Subject: Three-legged hopping robot for our asteroid experiments

Hello,

We are a university robotics group studying how a small robot could get about on an asteroid by hopping. We need a three-legged robot that jumps, turns itself in flight and lands on its feet. It will fly on parabolic flights and otherwise live in our laboratory, at room temperature. We will build two a year ourselves and take them apart often, so the structure must stay sound with its panels off.

Our motion study fixes each leg's joints: the hip turns about an upright axis and also pitches, and the knee bends. We need at least 60, 75 and 150 degrees each way, with peak torques of 1.5, 2.8 and 0.74 N m. A foot should reach 500 mm from the body's centre. Landings are at up to 1.5 m/s.

The robot may weigh 6.5 kg with its battery. To fit our flight case, the body without hips and legs may measure 290 mm across in any direction and 260 mm in height, with everything that stands out from it.

On the laboratory floor it only has to stand. One leg's structure must bear the whole weight, 55 N. If the drives are cut there, the body drops, and whatever lands first must take 1,000 N.

Our chargers and bench supplies are set for 25.2 V nominal. We change batteries between runs and don't want to open the body for it. Our cameras follow reflective balls and send the robot its place and attitude by Wi-Fi. It must measure its own height above the ground, up to 3 m.

We need an emergency stop on the robot and another by Wi-Fi. Both must cut the drives and leave the computer running, and releasing the button must not start anything.

Processes and suppliers are up to you.

Kind regards,
The hopping robot team

## Design

The robot has two lives. In flight it weighs almost nothing, and the legs must throw it, turn it and catch it. On the floor it weighs about 55 N and only has to stand. I size the drives for the first, and the structure for landings, the whole weight on one leg, and the drop when the drives are cut.

A flywheel could turn the body without limit, but it needs a motor and mass of its own. The legs swing anyway and carry their knee motors far out, so I turn the body with them.

Three equal legs suggest a triangular prism with a hip at each corner. A drum round the same hips would be 285 mm across, since the corners reach 142 mm from the centre. That leaves 5 mm of the 290 for camera balls and a stop button. The triangle is 255 mm wide over its rails. The upright hip axis stands 109 mm out, the pitch axis 42 mm further, and thigh and shin are 175 and 230 mm long, so a foot reaches 556 mm.

**Two motors for two hip axes**

The obvious hip has one motor an axis. With a flat 0.152 N m motor, a 6.6:1 planetary gearbox and a 2:1 last stage, pitch would get 0.152 × 6.6 × 2 = 2.0 N m before any losses, and I need 2.8. So both motors work on both axes through a differential. They stay fixed in the body, face to face on the yaw axis, and their pinions mesh with one crown gear on a layshaft in the swivelling housing. Turning together they yaw the leg; turning against each other they pitch it.

Yaw then has 2 × 0.152 × 6.6 = 2.0 N m and pitch twice that, 4.0 N m. The gears must pass 75% and 70% of it to reach the required peaks. The price is that yaw and pitch can't both peak at once.

The right-angle stages are crown gears with spur pinions. A bevel pair needs both gears set along their axes; here only the crown does. The gears are case-hardened 16MnCr5, the shafts 42CrMo4 hardened through.

Landing loads the hip harder than the motors do, because the foot has to spin up both rotors. I estimate 12 N m on the pitch shaft at 1.8 m/s, still to be tested. That is 12 / 2 / 0.008 = 750 N at the layshaft pinion's pitch circle, or 800 N along the tooth's pressure line. The pinion overhangs its front bearing, which therefore carries 800 × 37.8 / 30 = 1,000 N. This is why a 608 sits there and only an F625 at the rear. The housing swivels on two 6801 bearings on the spigots of the gearbox cups, so of the leg's loads only the gear forces reach the gearboxes' own shafts.

**A knee that folds past the thigh**

A belt from the body to the knee would have to cross both hip axes and would couple all three joints. I put a 22 mm gearmotor inside the thigh tube instead, which is 24 mm outside with a 0.8 mm wall. A 12-tooth pinion drives a 24-tooth crown: 0.078 × 6.6 × 2 = 1.03 N m, of which 72% must arrive. The shin stands beside the knee so that it can fold 170 degrees either way, and an S-bend brings the foot back into the thigh's plane.

Every joint ends on something soft: yaw on rubber bumpers, pitch with the thigh's foam wrap on a rail, the knee with the shin on that wrap. The motors' encoders know their angle only within one turn, 27 degrees of pitch or knee. After switching on, each leg therefore creeps to its stops to find its turns.

**A body that stands without its skin**

A load-bearing shell would be light, but the structure wouldn't be sound with its panels off. The skeleton is two 7075 frames milled from plate, three milled hip supports, turned posts, and laser-cut 2 mm lattices and struts. Each side's motor controller is screwed to its lattices. The honeycomb covers carry none of this and pass cooling air. The side covers' screws sit in slots round one fixed screw, because nylon grows more than aluminium when warm.

Under the body, a bracket lands first. Fixed to the bottom cover, it would push the blow towards the computer. I carry it on a three-armed 5 mm aluminium spider that rests on the frame's corners and bends like a leaf spring. At 1,000 N each arm takes 333 N. Where the arm stops tapering, 47.5 mm from its support, it is 13.5 mm wide: 333 × 47.5 / 56 mm³ = 280 MPa, against a yield of about 500. I estimate 10 mm of travel at 1,400 N, which is 7 J and leaves 5 mm to the computer's tray.

At two robots a year I want no tooling where I can avoid it. Metal pieces are milled, turned, sawn or laser-cut, with gear teeth hobbed or milled. Covers, trays, the battery's case and the shins are PA12, sintered from powder, which gives honeycomb, clips and the S-bend without moulds. Only the rubber feet need a mould, a simple two-part one.

**Power, leads and the stop**

Seven 3.6 V cells in series give 25.2 V. The pack drops through the top cover into a flared well and onto its plug, and two M3 screws hold it. A main switch beside it cuts everything. Computer, power board and battery ride on one carrier on six rubber dampers.

Two transistors in series feed the motors. The stop button opens one of them directly, and the Wi-Fi stop opens both. Controller logic and computer have their own feed. A latch keeps the motors off until they are armed again.

Hip motor leads never leave the body. Each knee lead leaves below the hip, makes a free loop and enters the thigh through the fork. It ends in a plug, so it comes off with the leg.

I build the carrier up on the lower frame, set in the hips as finished units and close with the upper frame, then add lattices and struts, end covers and rails, legs, side covers and last the battery. Side covers come off with the legs in place.

**What holds and what doesn't**

- Mass: met. I budget 5.6 kg; my sum of the pieces comes nearer 5.8. Both are under 6.5, and the scales will decide.
- Body size: met, 260 mm across from the side bracket to the opposite corner, and 234 mm high from the lower bracket to the battery's eye screw.
- Reach: met, 556 mm.
- Joint ranges: met one joint at a time, at 70, 85 and 170 degrees, with the controllers staying 2 degrees short. Missed in some combinations. With a thigh more than 50 degrees down, yaw must stay under +20 degrees on one side to clear the knee lead. A folding shin must be kept off the body. These two limits are a question to the group: can its hops do without those poses? A new loop for the knee lead could free the yaw, but not the shin.
- Jumping and turning in flight: not shown. The height of a hop, and the turn from one swing of the legs, have to be worked out.
- Peak torques: to be tested, since they rest on the gear losses above. Yaw and pitch reach theirs only singly; whether a hop needs both together is for the group to say.
- Landing at 1.5 m/s: to be tested. One weak spot is the pitch crown, whose teeth are only 2.2 mm wide. If one tooth took all 750 N at its tip, it would see 750 / (2.2 × 1 × 0.3) = 1,100 MPa. The core of 16MnCr5 breaks near 1,000, so before release I must work out how many teeth share the load, or choose a larger module.
- Whole weight on one leg: to be tested. Along a shin that stands square to the thigh it puts 55 × 0.175 = 9.6 N m on the pitch shaft. A leg stretched out level makes it 55 × 0.405 = 22 N m, above the landing case. The same crown teeth take it only up to the torque at which the drives yield, which is still to be worked out.
- Standing: met in a steep stance only. At 5.8 kg each foot carries 19 N, and 1.5 N m of steady pitch torque holds that at 79 mm. The thighs must therefore point at least 64 degrees down, with the shins upright.
- 1,000 N underneath: met. But from that steep stance the body can fall about 280 mm, which is 16 J before the legs brake it, and the spider is good for about 7. There are no holding brakes, so from the first drive cuts onward a foam block as wide as the body must lie under it whenever it stands with its drives on, at most 20 mm below the bracket: that leaves 5.8 × 9.81 × 0.02 = 1.1 J. A hand still fits in beside the bracket and must be kept out, and the range sensors see the foam instead of the floor.
- Structure with the panels off: met, since no cover lies between its screwed metal pieces. To run the drives, the rails that hold the end covers must be back on with the spider, the cover with the stop button must stay plugged in, and the main switch in the top cover wired.
- Taking apart often: missed at the carrier, the range sensors and the side bracket, whose tapping screws wear their PA12. They need brass inserts like the battery's.
- Battery change without opening the body: met.
- Supply: met, 25.2 V.
- Height: met by rating, with three downward range sensors of 4 m.
- Camera tracking: six reflective balls and two half-balls are fitted; their visibility and the Wi-Fi link to the robot are to be tested. The ball on the right of the front cover sits 34 mm from the cover's middle, where the right leg's fork passes it by about 10 mm at full yaw. At 80 mm it would stop that leg's inward yaw near 45 degrees while its thigh points up.
- Both stops: provided, to be tested before the first run.

design.py (build123d, millimetres) builds the pieces and their assembly, and ends with product, the parts list, where each made piece names the folder of its shop programs. Its other words: bodies: what moves as one, the first standing still; joins: how the copies of a body hold; joints: a tree, each at 0 in the pose drawn; stops: copies that meet at the end of a range; couples: gears, screws, belts and cables; cables: drawn only; order: each copy with the way it comes from, and how far; show: about six seconds of the product at work; yearly: how many are made in a year; spec: the ratings, loads, sizes and flows of such a product; drives: what moves each axis; tools: tool points with their payload; balances: it walks, flies, swims or balances; tolerances: datums, sizes and fits that matter, by piece. Part 1 of 4:

FILE: design.py
"""Flight build: a three-legged robot that hops in low gravity."""
import math
from collections import defaultdict, namedtuple

from build123d import *


# ---------------------------------------------------------------- axes and pose
SIDE, HEIGHT, CORNER_R = 245, 185, 22
YAW_R, PITCH_X, THIGH, SHIN = 109, 42, 175, 230
YAW_RANGE, PITCH_RANGE, KNEE_RANGE = 70, 85, 170
RATINGS = {"yaw": (0.8, 1.5, 4700), "pitch": (1.5, 2.8, 2350), "knee": (0.35, 0.74, 3600)}
LEGS = {"left": 210, "right": 330, "back": 90}
POSE = {"left": (-2, -25, 88), "right": (2, -22, 56), "back": (27, -8, 65)}
THIRDS = (0, 120, 240)  # front, back right and back left side
SIN30, COS30 = 0.5, math.cos(math.radians(30))
HALF_SIDE = SIDE / 2 - CORNER_R  # half the straight part of a side
CORNER_C = HALF_SIDE / COS30  # centre of the body to the centre of a corner's radius
FACE = CORNER_C * SIN30 + CORNER_R  # centre of the body to a side of the frame
TOP = HEIGHT / 2
YAW_ALONG, YAW_DEEP = YAW_R * COS30, FACE - YAW_R * SIN30  # the yaw axis along a side, and behind it

# ---------------------------------------------------------------- frame and lattices
FRAME_T, FRAME_W, FRAME_WALL, FRAME_FLANGE, FRAME_INNER_R = 11, 17, 5, 2, 8
ROW_R, ROW_PITCH, ROW_HOLES, ROW_D = 68, 13, 14, 2.7
RAIL_SCREW_R, FRAME_PAD_R = 122, 4.5
POST_X, POST_D, POST_STUD = 25.5, 5, 5
POST_PILOT = 2  # how deep a post stands in its frame
EDGE_Z = 87  # the rows of screws in the frames
STRUT_GAP, LATTICE_END, COVER_SCREW_X = 13, 93, (32, 70)
HIP_SCREW_X, HIP_SCREW_Z, ARM_SCREW_X, ARM_SCREW_Z = 74, 25, 85, 31.5
LATTICE_T, LATTICE_W, STRUT_W = 2, 10, 9
STRUT_SCREW, LATTICE_SCREW = (0, -25), (87, -71)  # these two steady a cover
WINDOW_T, WINDOW_Z, WINDOW_R = 25, 27.5, 20  # the opening that a hip swings in
NOTCH_X, NOTCH_Z, NOTCH_R, NOTCH_WEB = 53, 11, 4, 8  # room in cover and lattice for a fork's eye at full yaw, and the lattice's web round it
BUMPER = (5, 10, 2)  # a rubber stop for the yaw on each side of a hip support
DRIVER_X, DRIVER_Z, DRIVER_GAP = 43, (49, -14), 6  # a controller's screws, and its spacers behind the lattices

# ---------------------------------------------------------------- covers
COVER_T, COVER_GAP, PLATE_X, PLATE_TOP, PLATE_T, STRIP_X = 2, 0.3, 74, -29, 0.8, 14
COVER_WINDOW_T = WINDOW_T + 1.5  # a hip meets its bumper before the cover
CELL_PITCH, CELL_FLATS = 8.6, 7.2  # honeycomb
COVER_Z, COVER_IN = TOP - COVER_GAP, FACE + LATTICE_T
COVER_OUT = COVER_IN + COVER_T
WRAP_R = 2 * COVER_OUT - (CORNER_C + CORNER_R + COVER_GAP + COVER_T)  # the corners hug the frames, so that a thigh passes them at full pitch
WRAP_C = 2 * (COVER_OUT - WRAP_R)
WRAP_HALF = WRAP_C * COS30
HEAD_ROOM = {2: 5, 3: 6.6}  # a cover's holes round the heads of the screws that hold the lattices and the controller
GROWTH_SLOT = {2: (3.6, 2.3), 3: (4.3, 3.4), 4: (5.8, 4.4)}  # under the screws' heads: from 20 to 70 C nylon grows 0.6% more than the frame
LEAD_D, SLEEVE_D = 5, 8
LEAD_BEND = 3 * LEAD_D
# The knee lead's guide, from the yaw axis: toward the corner along a side, out through that side, and up. It lies inside the sweep of the fork's bridge.
GUIDE_AT, GUIDE_ANGLE, GUIDE_L, GUIDE_D, GUIDE_T, GUIDE_SCREWS = (-4, 25, -40), 75, 7, 8, 2, (7.5, 13.5)
GUIDE_NOTCH = (-3, 12.5, (-4.5, 3.5))  # in the cover: the middle and the size of a hole, and the sides of the slot above it
CLIP_TILT, CLIP_PLAY = 18, 0.1  # at the fork the lead leaves sideways, falling by this angle to pass under the arm
GROMMET_HOLE, GROMMET_WALL, GROMMET_D, GROMMET_LIP = 11, 3, 13.6, 1.5
RAIL_T, RAIL_CORNER_T, RAIL_OVER, RAIL_IN, RAIL_SLOT, RAIL_SKIRT = 3, 5, 5, 60, (181, 6.5), 8
RAIL_IN_R, CORNER_SLOT, CORNER_SLOT_R = 6, (14, 2.4), 128.5
RAIL_BOSS_R, RAIL_POCKET = 5.2, (7.4, 2.2)  # the rail stays solid round its screws, and clears the head of each post's screw as it grows
MARKER_D = 16
# The markers stand clear of the forks. At 80 along the side, the front's second one would end the right leg's inward yaw near 45 degrees while its thigh points up.
MARKERS = dict(zip(THIRDS, (((-44, 9), (34, 42)), ((0, 42), (30, -45)), ((34, 62), (34, -38)))))
TOP_MARKER_D, TOP_MARKERS = 14, ((-70, -52.5), (60, -52.5))  # uneven, so that the cameras can tell the corners apart
LAMP_AT, GAUGE_AT, GAUGE_SCREWS, SIDE_BRACKET_Z = (15, -22), (22, 41), 14, -40
STOP_AT, STOP_BOX, STOP_BOX_H, STOP_DEPTH = (0, 15), 26, 15, 12.6  # a palm on the button misses the bracket, and its leads have room to turn aside
SERVICE_SLOT, SERVICE_SLOT_AT = (49, 3), (31.5, -54)
BRACKET_H, BRACKET_FOOT, BRACKET_SCREWS = 32, 3.5, 16
SPIDER_T, SPIDER_W, SPIDER_TAPER_R, SPIDER_CROTCH_R = 5, (40, 12), 68, 100  # the arms' width at root and tip, and where they stop tapering
SPIDER_SEAT_R, SPIDER_R, SPIDER_TIP_T, SPIDER_TILT = 115.5, 119, 2, 12  # a tip bears on the frame at the first radius, and may tilt by this angle
RECESS, RECESS_R, RECESS_DEPTH, RECESS_WALL = 45, 14, 6, 1.6  # finger room round the battery
END_GAP, END_LIP, END_LIP_T, END_RIM_H = 0.7, 2.2, 1, 7.5  # under the rail: an end cover has room to grow in its frame, and the rail centres it by its lip
SWITCH_AT, SWITCH_D = (49, LEGS["right"]), 20  # the main switch, sunk in the finger room where nothing knocks it
RANGER_R, RANGER_SCREWS, RANGER_BOSS_H = 48, 8, 3.8

# ---------------------------------------------------------------- electronics
DAMPER_X, DAMPER_D, DAMPER_H, DAMPER_THREAD = 1.5 * ROW_PITCH, 8, 13, 4
BASE_Z, BASE_T, BASE_RIB, BASE_SIDE, BASE_CORNER, COLUMN_R, COLUMN_D = -TOP + FRAME_FLANGE + DAMPER_H, 2, (3, 12), 73, 70, 62, 9
# Each side cover's leads end in one plug. Its socket stands on a post of the tray, in the open between strut, lattice and controller.
COVER_PLUG_AT, COVER_PLUG, COVER_PLUG_NOSE, COVER_SOCKET, SOCKET_POST = (24, -42), (9, 6, 6), (7, 4, 5), (9, 6, 8), (14, 6)
COMPUTER, COMPUTER_HOLES, COMPUTER_Z = (87, 52), (80, 45), -70
SINK_TOP, FAN, FAN_HOLES, ANTENNA = 23, (40, 40, 10), 32, (30, 8, 0.8)  # a 40 mm fan has its holes 32 apart
DECK_Z, DECK_T, WELL_H, WELL_PLAY, WELL_WALL, WELL_FLARE = 17, 3, 18, 0.3, 2, (3, 8)
BOARD, BOARD_HOLES, BOARD_T, BOARD_Z = (96, 70), (88, 62), 1.6, 11
PACK_LONG, PACK_SHORT, PACK_WALL, PACK_FLOOR, PACK_H, LID_T, LID_OVER = 33, 46, 1.6, 2, 71, 3, 2
PACK_Z, PACK_CHAMFER = DECK_Z + DECK_T, 1.5
KEY, KEY_X, KEY_Z = (3, 2, 20), 18, 8  # a rib on the pack's back, so that it goes in one way only
CELL_D, CELL_L, CELL_SPACING, STRIP_T = 18.4, 65, 19.5, 0.2
CELL_SHOULDER, CELL_RING, BARRIER_T = 63.8, (9, 17.6, 0.3), 0.5  # an insulating ring lies on each cell's shoulder, and a barrier on each end of the block
CELL_Z = (PACK_FLOOR + BARRIER_T + STRIP_T, PACK_FLOOR + BARRIER_T + STRIP_T + CELL_L)
HOLDER_H, HOLDER_WALL, HOLDER_BORE, HOLDER_LUG = 10, 1, 18.7, (6, 11)  # an 18650 cell is at most 18.6 across
FUSE_AT, FUSE_D, FUSE_L, TAB = (-16, -24), 6.3, 32, (8, 18, STRIP_T)
PAD_D, FOAM_T, FOAM_SQUEEZE = 6, 3, 1
BMS, BMS_Y = (22, 5, 54), -35
PLUG, PLUG_NOSE, PLUG_Y = (15.5, 5.2, 8), (13, 3.4, 5), -41.2  # XT30(2+2): two poles and two signal pins
PLUG_WINDOW, SOCKET_EARS, SOCKET_FLOAT, KEEPER_T, KEEPER_SCREW_X = (13.5, 3.2), (20.5, 2), (0.5, 0.1), 2, 14  # the socket floats sideways, and a little endwise
STRAP_W, STRAP_T, STRAP_SCREW_Y, EYE_Y = 26, 3, (-52, 41), -41.5

# ---------------------------------------------------------------- gears: module 1, 20 degrees
MODULE, PRESSURE_ANGLE, BACKLASH = 1, 20, 0.03  # the play is on each flank of a crown
Pinion = namedtuple("Pinion", "teeth shift width hub_d length")
Crown = namedtuple("Crown", "teeth pinion radii rim_drop web")  # radii: where undercut ends and the teeth begin, where their tops start to fall, and the rim
HIP_PINION, KNEE_PINION = Pinion(16, 0, 5, 8, 9), Pinion(12, 0.3, 4, 8, 8)
DIFF_CROWN = Crown(16, HIP_PINION, (8.2, 9, 10), 0.45, 3.25)
PITCH_CROWN = Crown(32, HIP_PINION, (15.6, 17.6, 17.8), 0.1, 2.75)
KNEE_CROWN = Crown(24, KNEE_PINION, (12, 13.6, 13.8), 0.1, 2.75)
TOOTH_H, TIP_ROOM = 2.25 * MODULE, 0.1  # the gaps are made for a tooth that is this much longer, so that a pinion's tip never digs in
ROOT_H, ROOT_R = 0.65, 0.5  # below this height a gap has upright walls, for a 1 mm cutter, and they run into its floor with this radius
CROWN_H = 2  # a crown's teeth are stubbed, so that the ball mill reaches their roots
DIFF_CLOCK = 180 / DIFF_CROWN.teeth  # this crown stands half a tooth off its flat, so that the hip's two stages change teeth in turn
GEARBOX_SHAFT, GEARBOX_FLAT, DIFF_BORE, DIFF_FLAT, GLUE_PLAY = 5, 2, 6, 2.6, 0.06
PINION_BORE, PINION_FLAT = GEARBOX_SHAFT + GLUE_PLAY, GEARBOX_FLAT + GLUE_PLAY / 2  # the gearboxes' shafts come at their full size
PIN_D, PIN_L, PIN_GRIP, PIN_INSET = 1.5, 8, 0.04, 2  # a coiled spring pin crosses each hub and its shaft, square to the flat, this far from the hub's end
DIFF_HUB_D, DIFF_HUB_H, DIFF_HUB_FILLET = 9, 5.5, 0.5  # on the toothed side, so that its pin lies clear of the teeth
PLANETARY = 6.6  # with the losses of all stages, the motors' 0.152 and 0.078 N m then give the peaks at every tooth position
PITCH_RATIO, KNEE_RATIO = PITCH_CROWN.teeth / HIP_PINION.teeth, KNEE_CROWN.teeth / KNEE_PINION.teeth
HIP_FLOOR, KNEE_FLOOR = (MODULE * (p.teeth / 2 + p.shift + 1.25) for p in (HIP_PINION, KNEE_PINION))  # pinion's axis to the crown's floor
PITCH_BOLTS, KNEE_BOLTS, FLANGE_T = (6, 8.5), (4, 7.5), 3.5  # count, radius

# ---------------------------------------------------------------- hip
B6801, B688, B608, B625 = (12, 21, 5), (8, 16, 5), (8, 22, 7), (5, 16, 5)  # bore, outside, width
PRESS = 0.006  # by which a seat grips the inner ring that is pressed on it
FLOAT, YAW_FLOAT = 0.05, 0.1  # end play between each pair of bearings, on the side that the gears push away from
SHIM_T, SHIM_WALL = 0.3, 1  # a gear shaft has a shim at each shoulder: the one behind the crown is chosen for 0.04 to 0.08 of backlash, the other for the end play
SEAT_PLAY = 0.01  # the middle of H7: outer rings slide in, so nothing is pressed through the balls. Halves that share a seat are bored one by one
BUSH, BUSH_PLAY, DOWEL, DOWEL_GRIP = (5, 8, 5), 0.15, (2.5, 6), 2.49
DIAMOND_D, DIAMOND = 2.48, (3.7, 1.9)  # each housing's second dowel is a diamond pin, which takes up 0.035 in the distance between the two holes
DIAMOND_COLLAR, DIAMOND_SEAT = (3, 0.5), (3.2, 0.7)  # its collar lies in a counterbore in the split face, where the other half shuts it in
JOURNAL_D = B688[0] + PRESS
YAW_SEAT_D, LAY_FRONT_SEAT_D, LAY_SEAT_D, PITCH_SEAT_D, KNEE_SEAT_D = (size[1] + SEAT_PLAY for size in (B6801, B608, B625, B688, B688))
ARM_Z, BOSS_Z, BOSS_FLAT, SUPPORT_BACK, SUPPORT_STEP, NOSE_R = 33, 37, 19.5, 30, 16, 10
CUP_D, CUP_FLOOR, CUP_SCREW_Z, GEARBOX_Z = 30, 3, 32.5, 28
GEARBOX_D, GEARBOX_PILOT, GEARBOX_BOLT_R, HIP_GEARBOX_L, KNEE_GEARBOX_L = 22, 15, 9.5, 24, 20  # the knee's pinion passes the pilot's bore
MOTOR_D, ADAPTER_T, MOTOR_FLANGE, MOTOR_BOARD, ROTOR_L, KNEE_MOTOR_L = 42.8, 5, 4.4, 1.6, 16, 58
HIP_R, HIP_FLANGE, HIP_TAIL, HIP_BULGE, COLUMN_HALF, HIP_END = 22, 4, -19, 13, 12.8, 24
BARREL_Y, CROWN_ROOM, HIP_SCREW_R, HIP_BOSS_R = 15.5, (18.3, 12.8), 20.2, 9.6
YAW_BEARING_Z, PITCH_BEARING_Y, LAY_FRONT, LAY_REAR, LAY_FLANGE, HIP_PINION_Z = 17, 17, 14, -10, 1, 6.5
LAY_SEAT_END, LAY_SEAT_L, LAY_PINION_X = LAY_FRONT + B608[2], 8, 23.5  # the front seat is open to the differential's room
DIFF_ROOM, PINION_ROOM = (LAY_REAR - LAY_FLANGE - FLOAT, 13.2, 13, 10.8), (LAY_PINION_X - 1, 33, 10, 10)  # from x, to x, half height, depth
HIP_SCREWS = [(PITCH_X + HIP_SCREW_R * math.cos(math.radians(a)), HIP_SCREW_R * math.sin(math.radians(a))) for a in range(-90, 91, 45)]
HIP_SCREWS += [(x, s * z) for x, z in ((17.5, 18.5), (-16.5, 11)) for s in (1, -1)]
HIP_DOWELS = [(24, 19), (24, -19)]

# ---------------------------------------------------------------- thigh, knee and shin
FORK_IN, FORK_OUT, FORK_BACK, FORK_L, FORK_GAP_L, FORK_ARM, FORK_HUB, FORK_R = 26.5, 33.5, 6, 63, 45, 10, 15, 14
BRIDGE_R = 12  # the bridge falls to this height at the gap, so that it stays off the covers when the thigh is on its stop
SHAFT_FLATS, FORK_SLOT_DEPTH, SLOT_R = 6, 3.5, 6
FLAT_PLACE, SLOT_PLACE = 0.005, 0.02  # plus or minus, for a shaft's ground flat and for a flank of the fork's slot
SPIGOT_D, SPIGOT_L, SPIGOT_BORE = 22.2, 12, 16  # inside the thigh tube
FORK_SLOTS = [(-FORK_HUB, 4, SHAFT_FLATS), (17, 19, 5), (31, 32, 5)]  # from x, to x, height
TUBE_D, TUBE_WALL, SOCKET_D = 24, 0.8, 24.1
TAPE_X, TAPE_D = (64, 101, 111, 124), (33, 26)
KNEE_R, KNEE_Y, COLLAR_R, COLLAR_L, KNEE_BLEND = 16, (-20.5, 19.5), 14, 35, 4
KNEE_FACE, KNEE_WEB, KNEE_PINION_X, KNEE_SET_X = -20, 2.5, -18.2, -29
KNEE_WALL_Y, KNEE_BEARING_Y, KNEE_LIP_D = -12, 13, 12.6
KNEE_SCREWS, KNEE_DOWELS = [(y, s * 12.6) for y in (2, 14) for s in (1, -1)], [(8, 12.6), (8, -12.6)]
KNEE_SEAT_X = 4  # where the cap's screws bear
HUB_Y, HUB_SQUARE, HUB_L, HUB_WASHER = -23, 11, 14, (4.3, 12, 1)
FOOT_D, FOOT_NECK, PEG_D, PEG_L = 40, 18, 11, 20
SHIN_TAPE_X, SHIN_TAPE_T = (162, 185), 0.4  # on the back leg only
# along the shin, middle sideways, thickness, width
SHIN_ROWS = [(-12, -32, 10, 12), (-10.5, -32, 15, 18), (-6, -32, 18, 22), (8, -32, 18, 22), (35, -32, 17, 22), (60, -31, 17, 21), (85, -26, 17, 21),
             (105, -19.5, 17, 20), (125, -11.5, 16, 19), (150, -3.5, 16, 19), (175, 0, 15, 15), (195, 0, 14, 14), (SHIN - FOOT_NECK, 0, 16, 16)]

# ---------------------------------------------------------------- holes and shared outlines
THREAD = {2: 0.4, 2.5: 0.45, 3: 0.5, 4: 0.7}
# A hole goes from "at" along "way". tap: its thread, which is "threaded" deep; sink: a 90 degree countersink's diameter.
Bore = namedtuple("Bore", "at way d depth tap threaded sink", defaults=(0, 0, 0))
UP, DOWN = (0, 0, 1), (0, 0, -1)
BASE = (Align.CENTER, Align.CENTER, Align.MIN)


def tapped(at, way, size, depth, through=False):
    """A metric thread; a blind one is drilled two pitches deeper."""
    return Bore(at, way, round(size - THREAD[size], 2), depth if through else depth + 2 * THREAD[size], size, depth)


def polar(r, angle, z=0):
    return (r * math.cos(math.radians(angle)), r * math.sin(math.radians(angle)), z)


def turn(angle, point):
    return tuple(Vector(point).rotate(Axis.Z, angle))


def drill(holes):
    """Cuts a list of holes into the part that is being built."""
    cutters = []
    for h in holes:
        wide, start = (h.tap or h.d) / 2, Plane(h.at, z_dir=h.way)
        mouth = [(h.sink / 2, 0), (wide, h.sink / 2 - wide)] if h.sink else [(wide, 0)]
        step = [(wide, h.threaded), (h.d / 2, h.threaded)] if 0 < h.threaded < h.depth else []
        side = [(0, 0), *mouth, *step, (h.d / 2 if step else wide, h.depth), (0, h.depth)]
        cutters.append(start * Solid.revolve(Face(Wire.make_polygon([(r, 0, z) for r, z in side])), 360, Axis.Z))
    add(cutters, mode=Mode.SUBTRACT)


def outline(points, plane=Plane.XY, radius=0):
    with BuildSketch(plane) as sketch:
        Polygon(*points, align=None)
        if radius:
            fillet(sketch.vertices(), radius)
    return sketch.sketch


def lathe(outside, inside=(), plane=Plane.XZ):
    """Half the section of a round piece, from lists of (diameter, height) that both run upward."""
    inside = inside or [(0, outside[0][1]), (0, outside[-1][1])]
    return outline([(d / 2, z) for d, z in (*outside, *inside[::-1])], plane)


def triangle(to_side, radius, z=0):
    """The body's plan: three sides at this distance from the centre, with round corners."""
    return outline([polar(2 * to_side, a)[:2] for a in (90, 210, 330)], Plane.XY.offset(z), radius)


def six_sides(to_corner, to_side, radius, z=0):
    """A triangle with its tips cut off: three flats face the body's corners, three its sides."""
    half = (2 * to_corner - to_side) / (2 * COS30)
    return outline([turn(a, (x, -to_side, 0))[:2] for a in THIRDS for x in (-half, half)], Plane.XY.offset(z), radius)


def honeycomb(columns, rows):
    """Centres of cells that stand in upright columns, one of them on the middle line."""
    return [(i * CELL_PITCH * COS30, (j + i % 2 / 2) * CELL_PITCH) for i in range(-columns, columns + 1) for j in range(-rows, rows + 1)]


def perforate(places):
    """Cuts a honeycomb cell at each place into the part that is being built."""
    cell = Face(Wire.make_polygon([polar(CELL_FLATS / 2 / COS30, a, -COVER_T - 0.5) for a in range(0, 360, 60)]))
    with Locations(places):
        add(Solid.extrude(cell, (0, 0, 2 * COVER_T + 1)), mode=Mode.SUBTRACT, clean=False)


def d_bore(d, flat, z, clock=0):
    with BuildSketch(Plane.XY.offset(z).rotated((0, 0, clock))) as sketch:
        Circle(d / 2)
        split(bisect_by=Plane.YZ.offset(flat), keep=Keep.BOTTOM)
    return sketch.sketch


# ================================================================ frame
def both(xs):
    return [s * x for x in xs for s in (-1, 1)]


ROW_X = [(i - (ROW_HOLES - 1) / 2) * ROW_PITCH for i in range(ROW_HOLES)]
POST_R = YAW_R + POST_X
FRAME_FACE_HOLES = [Bore(turn(a, (x, -ROW_R, FRAME_FLANGE)), DOWN, 3.2 if abs(x) == DAMPER_X else ROW_D, FRAME_FLANGE) for a in THIRDS for x in ROW_X]
FRAME_FACE_HOLES += [Bore(polar(POST_R, a, FRAME_T), DOWN, 3.2, FRAME_T) for a in LEGS.values()]
FRAME_FACE_HOLES += [tapped(polar(RAIL_SCREW_R, a, FRAME_T), DOWN, 4, FRAME_T, True) for a in LEGS.values()]
FRAME_POST_SEATS = [Bore(polar(POST_R, a, FRAME_T), DOWN, POST_D + 0.05, POST_PILOT) for a in LEGS.values()]
FRAME_EDGE_HOLES = [tapped(turn(a, (x, -FACE, TOP - EDGE_Z)), turn(a, (0, 1, 0)), size, FRAME_WALL, True) for a in THIRDS
                    for size, xs in ((3, [0, *both((STRUT_GAP, LATTICE_END))]), (2, both(COVER_SCREW_X))) for x in xs]


def make_frame():
    """An open triangle of angle section; its outer face lies on z = 0."""
    with BuildPart() as frame:
        extrude(triangle(FACE, CORNER_R), FRAME_T)
        with BuildSketch(Plane.XY.offset(FRAME_FLANGE)) as rebate:
            add(triangle(FACE - FRAME_WALL, CORNER_R - FRAME_WALL))
            with PolarLocations(RAIL_SCREW_R + 10, 3, 90):
                SlotCenterToCenter(20, 2 * FRAME_PAD_R, mode=Mode.SUBTRACT)
            fillet([v for v in rebate.vertices() if math.hypot(v.X, v.Y) > RAIL_SCREW_R + 5], 3.5)
        extrude(amount=FRAME_T, mode=Mode.SUBTRACT)
        extrude(triangle(FACE - FRAME_W, FRAME_INNER_R), FRAME_T, mode=Mode.SUBTRACT)
        drill(FRAME_POST_SEATS)
        drill(FRAME_FACE_HOLES + FRAME_EDGE_HOLES)
    return frame.part


POST_L = TOP - FRAME_T + POST_PILOT - ARM_Z
POST = [(2.2, -POST_STUD), (3, 0.4 - POST_STUD), (3, -1), (2.2, -1), (2.2, 0), (POST_D, 0), (POST_D, POST_L - 0.3), (POST_D - 0.6, POST_L)]
POST_HOLES = [tapped((0, 0, POST_L), DOWN, 3, 6.5)]
TOMMY_HOLE = Bore((POST_D / 2, 0, POST_L - 12), (-1, 0, 0), 1.5, POST_D)  # for the pin that tightens it


def make_post():
    with BuildPart() as post:
        revolve(lathe(POST), Axis.Z)
        drill([*POST_HOLES, TOMMY_HOLE])
    return post.part


LATTICE_KNOT = (STRUT_GAP + (DRIVER_X - STRUT_GAP) * (EDGE_Z - HIP_SCREW_Z) / (EDGE_Z - DRIVER_Z[0]), HIP_SCREW_Z)
LATTICE_EYES = [(STRUT_GAP, EDGE_Z), (LATTICE_END, EDGE_Z), (HIP_SCREW_X, HIP_SCREW_Z)]
LATTICE_THREADS, STRUT_THREADS = ([tapped((*at, LATTICE_T), DOWN, 2, LATTICE_T, True)] for at in (LATTICE_SCREW, STRUT_SCREW))


def window(depth):
    """The opening for a hip at the +x end of a side; it reaches this far past the yaw axis."""
    with BuildSketch() as sketch:
        with Locations((YAW_ALONG - depth + 40, 0)):
            RectangleRounded(80, 2 * WINDOW_Z, WINDOW_R)
    return sketch.sketch


def make_lattice():
    """Half a side's bracing, with two eyes for the controller."""
    with BuildPart() as lattice:
        with BuildSketch() as plan:
            for s in (1, -1):
                for (x0, z0), (x1, z1) in (((STRUT_GAP, EDGE_Z), LATTICE_KNOT), ((LATTICE_END, EDGE_Z), (HIP_SCREW_X - 5, HIP_SCREW_Z - 3))):
                    SlotCenterPoint(((x0 + x1) / 2, s * (z0 + z1) / 2), (x0, s * z0), LATTICE_W)
                with Locations((HIP_SCREW_X, s * HIP_SCREW_Z)):
                    Circle(4.5)
            with Locations((YAW_ALONG - WINDOW_T - 3.5, 0)):
                Rectangle(23, 2 * HIP_SCREW_Z)
            with Locations((NOTCH_X, 0)):
                RectangleRounded(2 * NOTCH_WEB, 2 * (NOTCH_Z + NOTCH_WEB), 6)
            SlotCenterPoint(((DRIVER_X + LATTICE_KNOT[0]) / 2, DRIVER_Z[1]), (DRIVER_X, DRIVER_Z[1]), 7)
            add(window(WINDOW_T), mode=Mode.SUBTRACT)
            with Locations((YAW_ALONG - WINDOW_T + 16.5, 0)):  # room for the hip's boss at full yaw, for the fork's eye and for the bumper
                Circle(18, mode=Mode.SUBTRACT)
            with Locations((NOTCH_X + 20, 0)):
                RectangleRounded(40, 2 * NOTCH_Z, NOTCH_R, mode=Mode.SUBTRACT)
            with Locations([(x, s * z) for x, z in LATTICE_EYES for s in (1, -1)]):
                Circle(3.3 / 2, mode=Mode.SUBTRACT)
            with Locations([(DRIVER_X, z) for z in DRIVER_Z]):
                Circle(2.4 / 2, mode=Mode.SUBTRACT)
        extrude(amount=LATTICE_T)
        drill(LATTICE_THREADS)
    return lattice.part


def make_strut():
    """The upright in the middle of a side."""
    with BuildPart() as strut:
        with BuildSketch():
            SlotCenterToCenter(2 * EDGE_Z, STRUT_W, rotation=90)
            with Locations((0, EDGE_Z), (0, -EDGE_Z)):
                Circle(3.3 / 2, mode=Mode.SUBTRACT)
        extrude(amount=LATTICE_T)
        drill(STRUT_THREADS)
    return strut.part


# ================================================================ covers
HIP_SIDE_SCREWS = [(x, z) for x in both([HIP_SCREW_X]) for z in both([HIP_SCREW_Z])]
BRACING_SCREWS = [(x, z) for x in (0, *both((STRUT_GAP, LATTICE_END))) for z in both([EDGE_Z])] + HIP_SIDE_SCREWS
ARM_SCREWS = [(x, z) for x in both([ARM_SCREW_X]) for z in both([ARM_SCREW_Z])]
EDGE_SCREWS = [(x, z) for x in both(COVER_SCREW_X) for z in both([EDGE_Z])]
DRIVER_SCREWS = [(x, z) for x in both([DRIVER_X]) for z in DRIVER_Z]
SIDE_BRACKET_SCREWS = [(x, SIDE_BRACKET_Z) for x in both([BRACKET_SCREWS])]
GAUGE_HOLES = [(GAUGE_AT[0] + x, GAUGE_AT[1]) for x in both([GAUGE_SCREWS])]
GAUGE_LAMPS = [-9, -4.5, 0, 4.5, 9]


def round_corner(s, z):
    """A plane on the outside of a side cover, s along it from the middle and round the corner; its normal points out."""
    angle = math.copysign(math.degrees(max(abs(s) - WRAP_HALF, 0) / WRAP_R), s)
    centre = Vector(max(-WRAP_HALF, min(WRAP_HALF, s)), WRAP_R - COVER_OUT, z)
    out = Vector(turn(angle, (0, -1, 0)))
    return Plane(centre + out * WRAP_R, x_dir=turn(angle, (1, 0, 0)), z_dir=out)


def side_cover(service):
    """A honeycomb panel that wraps half way round both corners. It carries nothing of the frame, and comes off with the rails and the legs in place."""
    markers = MARKERS[THIRDS[2]] if service else MARKERS[THIRDS[0]] + MARKERS[THIRDS[1]]
    solid = [(*p, 7) for p in (*ARM_SCREWS, LATTICE_SCREW)] + [(*p, 8.4) for p in (*BRACING_SCREWS, *DRIVER_SCREWS, *markers)]
    notch, notch_d = (-YAW_ALONG - GUIDE_NOTCH[0], GUIDE_AT[2]), GUIDE_NOTCH[1]
    slot_x, slot_w = -YAW_ALONG - sum(GUIDE_NOTCH[2]) / 2, GUIDE_NOTCH[2][1] - GUIDE_NOTCH[2][0]
    solid += [(GAUGE_AT[0] + x, GAUGE_AT[1], 9) for x in range(-GAUGE_SCREWS, GAUGE_SCREWS + 1, 4)] if service else [(*LAMP_AT, 7)]
    reach, rim = WRAP_HALF + WRAP_R * math.pi / 3 - 5, CELL_FLATS / 2 + 1.5

    def is_open(s, z):
        from_window = math.hypot(max(YAW_ALONG - COVER_WINDOW_T + WINDOW_R - abs(s), 0), max(abs(z) - WINDOW_Z + WINDOW_R, 0)) - WINDOW_R
        from_window = min(from_window, math.hypot(abs(s) - YAW_ALONG + WINDOW_T - 12.5, z) - 18, math.hypot(max(NOTCH_X - abs(s), 0), max(abs(z) - NOTCH_Z, 0)))
        from_window = min(from_window, math.dist((s, z), notch) - notch_d / 2, math.hypot(max(abs(s - slot_x) - slot_w / 2 - 1, 0), max(notch[1] - z, z, 0)))
        on_plate = abs(s) < PLATE_X + rim and z < PLATE_TOP + rim
        return (STRIP_X + 4 < abs(s) < reach and abs(z) < TOP - FRAME_T - 2 and from_window > rim and not on_plate
                and all(math.hypot(s - x, z - y) > r for x, y, r in solid))

    with BuildPart() as cover:
        extrude(triangle(COVER_OUT, WRAP_R), COVER_Z, both=True)
        extrude(triangle(COVER_IN, WRAP_R - COVER_T), COVER_Z, both=True, mode=Mode.SUBTRACT)
        extrude(outline([(0, -0.3), (-260 * COS30, -130.3), (260 * COS30, -130.3)]), COVER_Z, both=True, mode=Mode.INTERSECT)
        front, back = Plane.XZ.offset(COVER_OUT), Plane.XZ.offset(COVER_IN)
        with BuildSketch(front):  # the raised plate of the lower third
            with Locations((0, (PLATE_TOP - 1 - EDGE_Z + 5) / 2)):
                RectangleRounded(2 * PLATE_X, PLATE_TOP - 1 + EDGE_Z - 5, 3)
        extrude(amount=PLATE_T)
        for places, d, length in ((EDGE_SCREWS, 6, LATTICE_T), (ARM_SCREWS, 6, LATTICE_T + YAW_DEEP - BOSS_FLAT), (SIDE_BRACKET_SCREWS if service else [], 7, 5)):
            if places:
                with BuildSketch(back):
                    with Locations(places):
                        Circle(d / 2)
                extrude(amount=-length)
        if service:  # a hollow box that keeps the stop button clear of the strut
            for size, height, mode in ((STOP_BOX, STOP_BOX_H, Mode.ADD), (STOP_BOX - 2 * COVER_T, STOP_BOX_H - COVER_T, Mode.SUBTRACT)):
                with BuildSketch(back):
                    with Locations(STOP_AT):
                        RectangleRounded(size, size, size / 2 - 10)
                extrude(amount=COVER_T + height, mode=mode)
        for side in (Plane.XZ, Plane.XZ.rotated((0, 0, 180))):
            with BuildSketch(side):
                add(window(COVER_WINDOW_T))
                with Locations((YAW_ALONG - WINDOW_T + 12.5, 0)):  # room for the hip's boss at full yaw
                    Circle(18)
                with Locations((NOTCH_X + 10, 0)):
                    RectangleRounded(20, 2 * NOTCH_Z, NOTCH_R)
                for s in (1, -1):  # these two heads lie at the opening's edge
                    SlotCenterPoint((HIP_SCREW_X + 2, s * (HIP_SCREW_Z - 2)), (HIP_SCREW_X, s * HIP_SCREW_Z), HEAD_ROOM[3])
                with Locations([(WRAP_HALF - COVER_GAP + 20, z) for z in both([TOP])]):  # it stops short of the rails' skirts
                    Rectangle(40, 2 * (RAIL_SKIRT + COVER_GAP))
            extrude(amount=2 * FACE, both=True, mode=Mode.SUBTRACT)
        with BuildSketch(Plane.XZ):
            with Locations(notch):
                Circle(notch_d / 2)
            with Locations((slot_x, notch[1] / 2)):  # open above, so that the knee's lead needn't be threaded
                Rectangle(slot_w, -notch[1])
            if service:
                with Locations([(x, SERVICE_SLOT_AT[1]) for x in both(SERVICE_SLOT_AT[:1])]):
                    SlotOverall(*SERVICE_SLOT)
        extrude(amount=2 * FACE, mode=Mode.SUBTRACT)
        with BuildSketch(front):  # the strut's screw is the cover's fixed point, and the slots of the others point at it
            for size, places in ((2, (*EDGE_SCREWS, LATTICE_SCREW)), (3, ARM_SCREWS)):
                for x, z in places:
                    with Locations((x, z)):
                        SlotOverall(*GROWTH_SLOT[size], rotation=math.degrees(math.atan2(z - STRUT_SCREW[1], x - STRUT_SCREW[0])))
        extrude(amount=-11, mode=Mode.SUBTRACT)
        holes = [(p, HEAD_ROOM[3]) for p in BRACING_SCREWS if p not in HIP_SIDE_SCREWS] + [(p, HEAD_ROOM[2]) for p in DRIVER_SCREWS]
        holes += [(STRUT_SCREW, 2.3)]
        if service:
            holes += [(STOP_AT, 16.3), *[(p, 2.3) for p in SIDE_BRACKET_SCREWS + GAUGE_HOLES], *[((GAUGE_AT[0] + x, GAUGE_AT[1]), 3.4) for x in GAUGE_LAMPS]]
        else:
            holes += [(LAMP_AT, 3.1)]
        drill([Bore((x, -COVER_OUT - STOP_BOX_H, z), (0, 1, 0), d, STOP_BOX_H + 11) for (x, z), d in holes])
        perforate([round_corner(s, z) for s, z in honeycomb(17, 10) if is_open(s, z)])
    return cover.part


def make_side_cover():
    return side_cover(False)


def make_service_cover():
    return side_cover(True)


GUIDE_PLANE = Plane(GUIDE_AT, x_dir=UP, z_dir=polar(1, GUIDE_ANGLE))  # its normal is the way that the lead leaves
GUIDE_HOLES = [(x, BOSS_FLAT + GUIDE_T, -(ARM_Z + WINDOW_Z) / 2) for x in GUIDE_SCREWS]


def cradle(plane):
    """The section of a clip that the knee's lead snaps into; it is open toward the plane's -x."""
    with BuildSketch(plane) as section:
        Circle(GUIDE_D / 2)
        Circle(LEAD_D / 2, mode=Mode.SUBTRACT)
        Rectangle(GUIDE_D, 0.85 * LEAD_D, align=(Align.MAX, Align.CENTER), mode=Mode.SUBTRACT)
    return section.sketch


def make_lead_guide():
    """A clip under the hip support's lower arm. The knee's lead snaps in from below, and a tie draws the clip shut."""
    x0, x1, under = GUIDE_SCREWS[0] - 3, GUIDE_SCREWS[1] + 3, GUIDE_AT[2] + LEAD_D / 2 + 0.3
    with BuildPart() as guide:
        extrude(outline([(x0, under), (x1, under), (x1, -WINDOW_Z), (x0, -WINDOW_Z)], Plane.XZ.offset(-BOSS_FLAT), 1), GUIDE_T, dir=(0, 1, 0))
        root = [tuple(GUIDE_PLANE.from_local_coords((0, y, z)))[:2] for y, z in ((GUIDE_D / 2 + 2, 2), (-1.5, 2), (-1.5, -3))]
        extrude(outline([(x0 - 3, BOSS_FLAT + 0.3), (x0 + 4, BOSS_FLAT + 0.3), (x0 + 4, BOSS_FLAT + GUIDE_T), *root], Plane.XY.offset(under)), GUIDE_T, dir=UP)
        extrude(cradle(GUIDE_PLANE), GUIDE_L)
        drill([Bore(at, (0, -1, 0), 2.3, GUIDE_T) for at in GUIDE_HOLES])
    return guide.part


END_EDGE, END_EDGE_R = FACE - FRAME_W - END_GAP, FRAME_INNER_R - END_GAP
RAIL_SCREWS = [polar(RAIL_SCREW_R, a)[:2] for a in LEGS.values()]
RANGER_HOLES = [turn(a, (x, -RANGER_R, 0))[:2] for a in THIRDS for x in both([RANGER_SCREWS])]


def spider_plan(more=0):
    """Three arms that taper toward the body's corners, made larger all round."""
    root, tip = (w / 2 + more for w in SPIDER_W)
    arm = [(SPIDER_TAPER_R, -tip, 0), (SPIDER_R + more, -tip, 0), (SPIDER_R + more, tip, 0), (SPIDER_TAPER_R, tip, 0), polar(root / COS30, 60)]
    with BuildSketch() as plan:
        Polygon(*[turn(a + 90, p)[:2] for a in THIRDS for p in arm], align=None)
        fillet([v for v in plan.vertices() if math.hypot(v.X, v.Y) < SPIDER_SEAT_R], SPIDER_CROTCH_R - more)
    return plan.sketch


def rail_bosses(more=0):
    with BuildSketch() as sketch:
        with Locations(RAIL_SCREWS):
            Circle(RAIL_BOSS_R + more)
    return sketch.sketch


SPIDER_HOLES = [tapped((x, 0, SPIDER_T), DOWN, 3, SPIDER_T, True) for x in both([BRACKET_SCREWS])]


def make_spider():
    """Carries the lower bracket on the frame's three corners. When the body drops on the bracket it gives like a leaf spring, 10 mm and 1400 N for 7 J"""
    with BuildPart() as spider:
        extrude(spider_plan(), SPIDER_T)
        extrude(triangle(RAIL_IN - COVER_GAP, RAIL_IN_R), SPIDER_T, mode=Mode.INTERSECT)
        extrude(spider_plan(), SPIDER_TIP_T)
        extrude(rail_bosses(COVER_GAP), SPIDER_TIP_T, mode=Mode.SUBTRACT)
        drill(SPIDER_HOLES)
    return spider.part


def make_rail():
    """The bumper on a frame's outer face, with slots that leave the frame's rows of holes free. It holds the end cover down by its lip, and the spider by its tips."""
    with BuildPart() as rail:
        extrude(triangle(FACE + RAIL_OVER, WRAP_R + FACE + RAIL_OVER - COVER_OUT), RAIL_T)
        fillet(rail.edges().group_by(Axis.Z)[-1], 2)
        for angle in LEGS.values():  # caps with skirts round the corners
            upright = Plane(polar(WRAP_C, angle), x_dir=polar(1, angle - 60), z_dir=polar(1, angle - 150))
            inner, outer = WRAP_R + COVER_GAP, WRAP_R + 2
            cap = [(0, 0), (inner, 0), (inner, -RAIL_SKIRT), (outer - 0.5, -RAIL_SKIRT), (outer, -3), (outer, RAIL_CORNER_T - 1.5), (outer - 1.5, RAIL_CORNER_T), (0, RAIL_CORNER_T)]
            revolve(outline(cap, upright), Axis(polar(WRAP_C, angle), UP), 120)
        with BuildSketch():
            add(triangle(RAIL_IN, RAIL_IN_R))
            with PolarLocations(ROW_R, 3, 270):
                SlotOverall(*RAIL_SLOT, rotation=90)
            with PolarLocations(CORNER_SLOT_R, 3, 90):
                SlotOverall(*CORNER_SLOT, rotation=90)
        extrude(amount=RAIL_CORNER_T, mode=Mode.SUBTRACT)
        extrude(triangle(END_EDGE + END_LIP + COVER_GAP, END_EDGE_R + END_LIP + COVER_GAP), END_LIP_T, mode=Mode.SUBTRACT)
        end = SPIDER_R + COVER_GAP
        pocket = [(0, 0), (end, 0), (end, SPIDER_TIP_T + (end - SPIDER_SEAT_R) * math.tan(math.radians(SPIDER_TILT))), (SPIDER_SEAT_R, SPIDER_TIP_T), (0, SPIDER_TIP_T)]
        for angle in LEGS.values():
            extrude(outline(pocket, Plane.XZ.rotated((0, 0, angle))), SPIDER_W[1] / 2 + COVER_GAP, both=True, mode=Mode.SUBTRACT)
        extrude(rail_bosses(), RAIL_CORNER_T)
        with BuildSketch():  # three slots that point at the centre keep the rail centred as it grows
            with PolarLocations(RAIL_SCREW_R, 3, 90):
                SlotOverall(*GROWTH_SLOT[4])
        extrude(amount=RAIL_CORNER_T, mode=Mode.SUBTRACT)
        drill([Bore(polar(POST_R, a), UP, *RAIL_POCKET) for a in LEGS.values()])
    return rail.part


def from_six_sides(x, y, to_corner, to_side):
    return max(max(turn(-a, (x, y, 0))[0] - to_corner, -turn(-a, (x, y, 0))[0] - to_side) for a in LEGS.values())


def end_cover(s, is_open):
    """A honeycomb plate that drops into a frame's opening from outside; its outer face lies on z = 0, and s is the way that it looks."""
    with BuildPart() as cover:
        extrude(triangle(END_EDGE, END_EDGE_R), -s * COVER_T)
        perforate([(x, y) for x, y in honeycomb(14, 14) if from_six_sides(x, y, 105, FACE - FRAME_W - COVER_GAP) < -5.5 and is_open(x, y)])
        for over, height in ((0, -END_RIM_H), (END_LIP, END_LIP_T)):  # a rim inside the opening, and a lip that lies on the frame
            with BuildSketch():
                add(triangle(END_EDGE + over, END_EDGE_R + over))
                add(triangle(END_EDGE - COVER_T, END_EDGE_R - COVER_T), mode=Mode.SUBTRACT)
            extrude(amount=s * height)
        extrude(rail_bosses(COVER_GAP), s * END_LIP_T, mode=Mode.SUBTRACT, clean=False)
    return cover.part


def make_top_cover():
    def is_open(x, y):
        beside_pack = from_six_sides(x, y, PACK_LONG, PACK_SHORT) < 9 and math.hypot(x, y) < 60 or math.dist((x, y), (0, STRAP_SCREW_Y[0])) < 11
        return from_six_sides(x, y, 2 * RECESS - RECESS_R, RECESS) > 2 and not beside_pack and all(math.dist((x, y), p) > 8 for p in TOP_MARKERS)

    with BuildPart() as cover:
        add(end_cover(1, is_open))
        extrude(triangle(RECESS + RECESS_WALL, RECESS_R + RECESS_WALL), -RECESS_DEPTH - RECESS_WALL, clean=False)
        extrude(triangle(RECESS, RECESS_R), -RECESS_DEPTH, mode=Mode.SUBTRACT, clean=False)
        with BuildSketch():
            add(six_sides(PACK_LONG + LID_OVER + 1, PACK_SHORT + LID_OVER + 1, 3))
            with Locations([(0, y - math.copysign(3, y)) for y in STRAP_SCREW_Y]):
                SlotCenterToCenter(6, 11, rotation=90)
            with Locations(polar(*SWITCH_AT)):
                Circle(SWITCH_D / 2 + 0.15)
        extrude(amount=-2 * RECESS_DEPTH, mode=Mode.SUBTRACT)
    return cover.part

def make_bottom_cover():
    by_spider = spider_plan(7.5).face()

    def is_open(x, y):
        return not by_spider.is_inside((x, y, 0)) and all(math.dist((x, y), turn(a, (0, -RANGER_R, 0))[:2]) > 16 for a in THIRDS)

    with BuildPart() as cover:
        add(end_cover(-1, is_open))
        play, inner = 2 * COVER_GAP, END_EDGE - COVER_T
        with BuildSketch():  # an edge round the opening that the spider sinks through
            add(spider_plan(play + COVER_T))
            add(triangle(inner + COVER_T / 2, END_EDGE_R), mode=Mode.INTERSECT)
        extrude(amount=END_RIM_H - COVER_T, clean=False)
        with BuildSketch():
            add(spider_plan(play))
            add(triangle(inner, END_EDGE_R - COVER_T), mode=Mode.INTERSECT)
        extrude(amount=END_RIM_H, mode=Mode.SUBTRACT, clean=False)
        extrude(spider_plan(play), COVER_T, both=True, mode=Mode.SUBTRACT, clean=False)
        with BuildSketch():
            with Locations(RANGER_HOLES):
                Circle(2.75)
        extrude(amount=COVER_T + RANGER_BOSS_H, clean=False)
        with BuildSketch():
            with PolarLocations(RANGER_R, 3, 270):
                RectangleRounded(7, 8, 1)
        extrude(amount=COVER_T, mode=Mode.SUBTRACT, clean=False)
        drill([Bore((x, y, 0), UP, 1.7, COVER_T + RANGER_BOSS_H) for x, y in RANGER_HOLES])
    return cover.part


def make_bracket():
    """A perforated block; one stands out from the bottom, one from the service side."""
    with BuildPart() as bracket:
        with BuildSketch():
            RectangleRounded(40, 16, 2)
        extrude(amount=BRACKET_FOOT)
        Box(25, 10, BRACKET_H, align=BASE)
        with BuildSketch(Plane.XY.offset(BRACKET_H)):
            RectangleRounded(28, 16, 1)
        extrude(amount=-2.5)
        drill([Bore((x, -5, z), (0, 1, 0), 2.2, 10) for x in (-9, -3, 3, 9) for z in (14, 23)])
        drill([Bore((x, 0, 0), UP, 3.2, BRACKET_FOOT) for x in both([BRACKET_SCREWS])])
    return bracket.part


# ================================================================ electronics carrier and battery
DAMPERS = [turn(a, (x, -ROW_R, 0))[:2] for a in THIRDS for x in both([DAMPER_X])]
COLUMNS = [polar(COLUMN_R, a)[:2] for a in LEGS.values()]
COMPUTER_SCREWS = [(x, y) for x in both([COMPUTER_HOLES[0] / 2]) for y in both([COMPUTER_HOLES[1] / 2])]
BOARD_SCREWS = [(x, y) for x in both([BOARD_HOLES[0] / 2]) for y in both([BOARD_HOLES[1] / 2])]
BASE_HOLE_R = 47


KEEPER_SCREWS = [(x, PLUG_Y) for x in both([KEEPER_SCREW_X])]
KEEPER_Z = DECK_T - PLUG[2] - SOCKET_FLOAT[1]  # on the deck


def plug_seat(z, height, play):
    """Adds a collar for half of the battery's connector to the part that is being built."""
    for more, mode in ((2 * play + 2.8, Mode.ADD), (2 * play, Mode.SUBTRACT)):
        with Locations((0, PLUG_Y, z)):
            Box(PLUG[0] + more, PLUG[1] + more, height, align=BASE, mode=mode)


def round_pack(more, z=0):
    """The pack's outline, made larger all round."""
    return six_sides(PACK_LONG + more, PACK_SHORT + more, 3 + more, z)


def make_carrier_base():
    """The tray on the dampers, with three columns, and three posts for the covers' sockets."""
    with BuildPart() as base:
        extrude(six_sides(BASE_CORNER, BASE_SIDE, 8), BASE_T)
        outer, inner = COLUMN_R + BASE_RIB[0] / 2, COLUMN_R - BASE_RIB[0] / 2
        extrude(six_sides(outer, outer, 9), BASE_RIB[1])
        extrude(six_sides(inner, inner, 6, BASE_T), BASE_RIB[1], mode=Mode.SUBTRACT)
        with BuildSketch():
            with PolarLocations(BASE_HOLE_R, 6):
                Circle(13)
            Circle(26)
        extrude(amount=BASE_T, mode=Mode.SUBTRACT)
        with Locations(COLUMNS):
            Cylinder(COLUMN_D / 2, DECK_Z - BASE_Z, align=BASE)
            Cone(COLUMN_D / 2 + 3, COLUMN_D / 2 - 0.5, 20, align=BASE)
        with Locations(COMPUTER_SCREWS):
            Cylinder(3, COMPUTER_Z - BASE_Z, align=BASE)
        x, z = COVER_PLUG_AT[0], COVER_PLUG_AT[1] - BASE_Z
        for angle in THIRDS:
            with BuildSketch(Plane.XZ.rotated((0, 0, angle)).offset(outer)):
                with Locations((x, 0)):
                    Rectangle(SOCKET_POST[0], z + COVER_SOCKET[1], align=(Align.CENTER, Align.MIN))
                with Locations((x, z)):
                    Rectangle(COVER_SOCKET[0] + 0.2, COVER_SOCKET[1] + 0.2, mode=Mode.SUBTRACT)
            extrude(amount=-SOCKET_POST[1])
        drill([Bore((x, y, 0), UP, 3.3, BASE_T) for x, y in DAMPERS] + [Bore((x, y, DECK_Z - BASE_Z), DOWN, 2.3, 9) for x, y in COLUMNS]
              + [Bore((x, y, COMPUTER_Z - BASE_Z), DOWN, 1.7, 6.5) for x, y in COMPUTER_SCREWS])
    return base.part


def make_carrier_deck():
    """The flared well that the battery drops into, with two posts for its strap and bosses for the board below."""
    rim, mouth = DECK_T + WELL_H, DECK_T + WELL_H + WELL_FLARE[1]
    with BuildPart() as deck:
        extrude(round_pack(WELL_PLAY + WELL_WALL), rim)
        loft([round_pack(WELL_PLAY + WELL_WALL, rim), round_pack(WELL_PLAY + WELL_FLARE[0] + 1.2, mouth)])
        loft([round_pack(WELL_PLAY, rim), round_pack(WELL_PLAY + WELL_FLARE[0], mouth)], mode=Mode.SUBTRACT)
        with BuildSketch():
            for x, y in COLUMNS + BOARD_SCREWS:
                SlotCenterPoint((x * 0.75, y * 0.75), (x, y), 12)
        extrude(amount=DECK_T)
        for angle in LEGS.values():
            gusset = outline([(PACK_LONG, DECK_T), (COLUMN_R - 4, DECK_T), (PACK_LONG, rim - 2)], Plane.XZ.rotated((0, 0, angle)))
            extrude(gusset, DECK_T / 2, both=True)
        with Locations([(0, y) for y in STRAP_SCREW_Y]):
            Cylinder(4.5, DECK_T + PACK_H, align=BASE)
        extrude(round_pack(WELL_PLAY, DECK_T), WELL_H, mode=Mode.SUBTRACT)
        with Locations((KEY_X, PACK_LONG, DECK_T + KEY_Z - 1)):  # the slit for the pack's key
            Box(KEY[0] + 1.6, 12, mouth, align=BASE, mode=Mode.SUBTRACT)
        for places, r, z in ((BOARD_SCREWS, 3, BOARD_Z - DECK_Z), (KEEPER_SCREWS, 2.8, KEEPER_Z)):
            with Locations([(x, y, z) for x, y in places]):
                Cylinder(r, -z, align=BASE)
            drill([Bore((x, y, z), UP, 1.7, 6.5) for x, y in places])
        over_ears = DECK_T - PLUG[2] + SOCKET_EARS[1]
        plug_seat(over_ears, DECK_T - over_ears, SOCKET_FLOAT[0])
        drill([Bore((x, y, 0), UP, 3.2, DECK_T) for x, y in COLUMNS] + [Bore((0, y, DECK_T + PACK_H), DOWN, 4, 7) for y in STRAP_SCREW_Y] + [Bore((0, 0, 0), UP, 36, DECK_T)])
    return deck.part


def make_socket_keeper():
    """Backs the battery's socket against the push of the plug, and leaves it free to find it."""
    with BuildPart() as keeper:
        with BuildSketch():
            RectangleRounded(2 * KEEPER_SCREW_X + 6, PLUG[1] + 4, 2)
            with Locations((0, PLUG_WINDOW[1] / 2)):  # open to one side for the leads
                Rectangle(PLUG_WINDOW[0], 10, align=(Align.CENTER, Align.MAX), mode=Mode.SUBTRACT)
            with Locations([(x, 0) for x, _ in KEEPER_SCREWS]):
                Circle(2.5 / 2, mode=Mode.SUBTRACT)
        extrude(amount=-KEEPER_T)
    return keeper.part


# in the order of the series; it begins and ends next to the management board, so that neither pole's lead crosses a strip
CELLS = [polar(CELL_SPACING, a)[:2] for a in (270, 330, 30, 90, 150)] + [(0, 0), polar(CELL_SPACING, 210)[:2]]
CELL_GAPS = [polar(CELL_SPACING / 2 / COS30, a)[:2] for a in THIRDS]  # the lower balance leads rise here
STRIP_TAPS = [((2 * x0 + x1) / 3, (2 * y0 + y1) / 3) for (x0, y0), (x1, y1) in zip(CELLS[::2], CELLS[1::2])]  # and the upper ones leave their strips here
LUG_END = PACK_LONG - PACK_WALL - 0.2
LID_SCREWS, LID_SEAT = [(x, 29) for x in both([9.5])], 2  # under the strap
STRAP_LID_SCREWS, STRAP_SEAT, LID_BOSS_H = [(x, y) for x in both([7]) for y in (-3, 5)], 1.5, 2.2
LID_INSERT, LID_INSERT_D = (2, 4), 3  # strap and lid are screwed into brass inserts, so that the pack can be opened again and again; a boss is twice as wide as its insert


def make_cell_holder():
    """Two of these bind the seven cells into a block, keep the cans apart, and bear on the case with three lugs. The upper one's ring holds the pack's fuse."""
    with BuildPart() as holder:
        with BuildSketch():
            Circle(CELL_SPACING)
            with Locations(CELLS):
                Circle(HOLDER_BORE / 2 + HOLDER_WALL)
            with PolarLocations(LUG_END - HOLDER_LUG[0] / 2, 3, 90):
                RectangleRounded(*HOLDER_LUG, 1)
            SlotCenterPoint((FUSE_AT[0] / 2, FUSE_AT[1] / 2), FUSE_AT, FUSE_D + 0.3 + 2 * HOLDER_WALL)
            with Locations(FUSE_AT):
                Circle(FUSE_D / 2 + 0.15, mode=Mode.SUBTRACT)
            with Locations(CELLS):
                Circle(HOLDER_BORE / 2, mode=Mode.SUBTRACT)
            with Locations(CELL_GAPS):
                Circle(1, mode=Mode.SUBTRACT)
        extrude(amount=HOLDER_H)
    return holder.part


BARRIER_OVER = CELL_D / 2 + 0.2


def make_barrier():
    """Fish paper that covers the strips on one end of the block, and the fuse's tab. The balance leads pass through it, and run on its outside."""
    with BuildPart() as barrier:
        with BuildSketch() as plan:
            RegularPolygon(CELL_SPACING * COS30 + BARRIER_OVER, 6, major_radius=False, rotation=30)
            fillet(plan.vertices(), BARRIER_OVER)
            SlotCenterPoint((Vector(CELLS[-1]) + Vector(FUSE_AT)) / 2, FUSE_AT, TAB[0] + 2)
            with Locations(CELL_GAPS + STRIP_TAPS):
                Circle(1, mode=Mode.SUBTRACT)
        extrude(amount=BARRIER_T)
    return barrier.part


def make_battery_case():
    with BuildPart() as case:
        extrude(round_pack(0), PACK_H)
        chamfer(case.edges().group_by(Axis.Z)[0], PACK_CHAMFER)
        key = [(0, 0), (KEY[0] / 2, 2), (KEY[0] / 2, KEY[2]), (-KEY[0] / 2, KEY[2]), (-KEY[0] / 2, 2)]
        extrude(outline([(KEY_X + x, KEY_Z + z) for x, z in key], Plane.XZ.offset(-PACK_LONG)), KEY[1], dir=(0, 1, 0))
        extrude(round_pack(-PACK_WALL, PACK_FLOOR), PACK_H, mode=Mode.SUBTRACT)
        with BuildSketch(Plane.XY.offset(PACK_FLOOR)):  # grooves for the management board
            with Locations([(x, BMS_Y) for x in both([BMS[0] / 2 + 2.5])]):
                Rectangle(8, BMS[1] + 3.4)
            with Locations((0, BMS_Y)):
                Rectangle(BMS[0] + 0.4, BMS[1] + 0.4, mode=Mode.SUBTRACT)
            add(six_sides(PACK_LONG - 0.5, PACK_SHORT - 0.5, 2), mode=Mode.INTERSECT)
        extrude(amount=BMS[2])
        with BuildSketch(Plane.XY.offset(PACK_H)):  # bosses for the lid's two screws and the eye
            with Locations(LID_SCREWS):
                Circle(LID_INSERT_D)
            with Locations((0, EYE_Y)):
                Circle(3.6)
        extrude(amount=-10)
        plug_seat(PACK_FLOOR, PLUG[2], 0.1)
        with Locations((0, PLUG_Y, 0)):  # the plug goes in from below, up to a shoulder
            Box(PLUG[0] + 0.2, PLUG[1] + 0.2, PACK_FLOOR, align=BASE, mode=Mode.SUBTRACT)
        with BuildSketch(Plane.XY.offset(PLUG[2])):
            with Locations((0, PLUG_Y)):
                Rectangle(PLUG[0] + 1, PLUG[1] + 1)
                Rectangle(*PLUG_WINDOW, mode=Mode.SUBTRACT)
        extrude(amount=PACK_FLOOR)
        with Locations((0, BMS_Y, PACK_FLOOR)):
            Box(BMS[0] + 0.4, BMS[1] + 0.4, BMS[2], align=BASE, mode=Mode.SUBTRACT)
        drill([Bore((x, y, PACK_H), DOWN, LID_INSERT_D, LID_INSERT[1] + 1.5) for x, y in LID_SCREWS] + [Bore((0, EYE_Y, PACK_H), DOWN, 4, 7)])
    return case.part


BARRIER_Z = CELL_Z[1] + STRIP_T
PAD_H = PACK_H - BARRIER_Z - BARRIER_T - FOAM_T + FOAM_SQUEEZE


def make_battery_lid():
    with BuildPart() as lid:
        extrude(six_sides(PACK_LONG + LID_OVER, PACK_SHORT + LID_OVER, 1.5), LID_T)
        chamfer(lid.edges().group_by(Axis.Z)[-1], 0.6)
        with Locations([(x, y, -PAD_H) for x, y in CELLS]):  # each presses a cell down through a disc of foam
            Cylinder(PAD_D / 2, PAD_H, align=BASE)
        with BuildSketch():  # three feet stop the block from lifting, on the upper holder's lugs
            with PolarLocations(LUG_END - 1, 3, 90):
                Rectangle(1.8, HOLDER_LUG[1] - 1)
        extrude(amount=CELL_Z[1] + 0.2 - PACK_H)
        with Locations((0, BMS_Y, PACK_FLOOR + BMS[2] - PACK_H)):
            with Locations([(x, -1) for x in both([9])]):
                Box(3, 3, PACK_H - PACK_FLOOR - BMS[2], align=BASE)
        with Locations([(x, y, -LID_BOSS_H) for x, y in STRAP_LID_SCREWS]):
            Cylinder(LID_INSERT_D, LID_BOSS_H, align=BASE)
        drill([Bore((x, y, LID_T), DOWN, 2.4, LID_T) for x, y in LID_SCREWS] + [Bore((x, y, LID_T), DOWN, LID_INSERT_D, LID_T + LID_BOSS_H) for x, y in STRAP_LID_SCREWS])
        drill([Bore((x, y, LID_T), DOWN, 4.8, LID_T - LID_SEAT) for x, y in LID_SCREWS] + [Bore((0, EYE_Y, LID_T), DOWN, 3.4, LID_T)])
    return lid.part
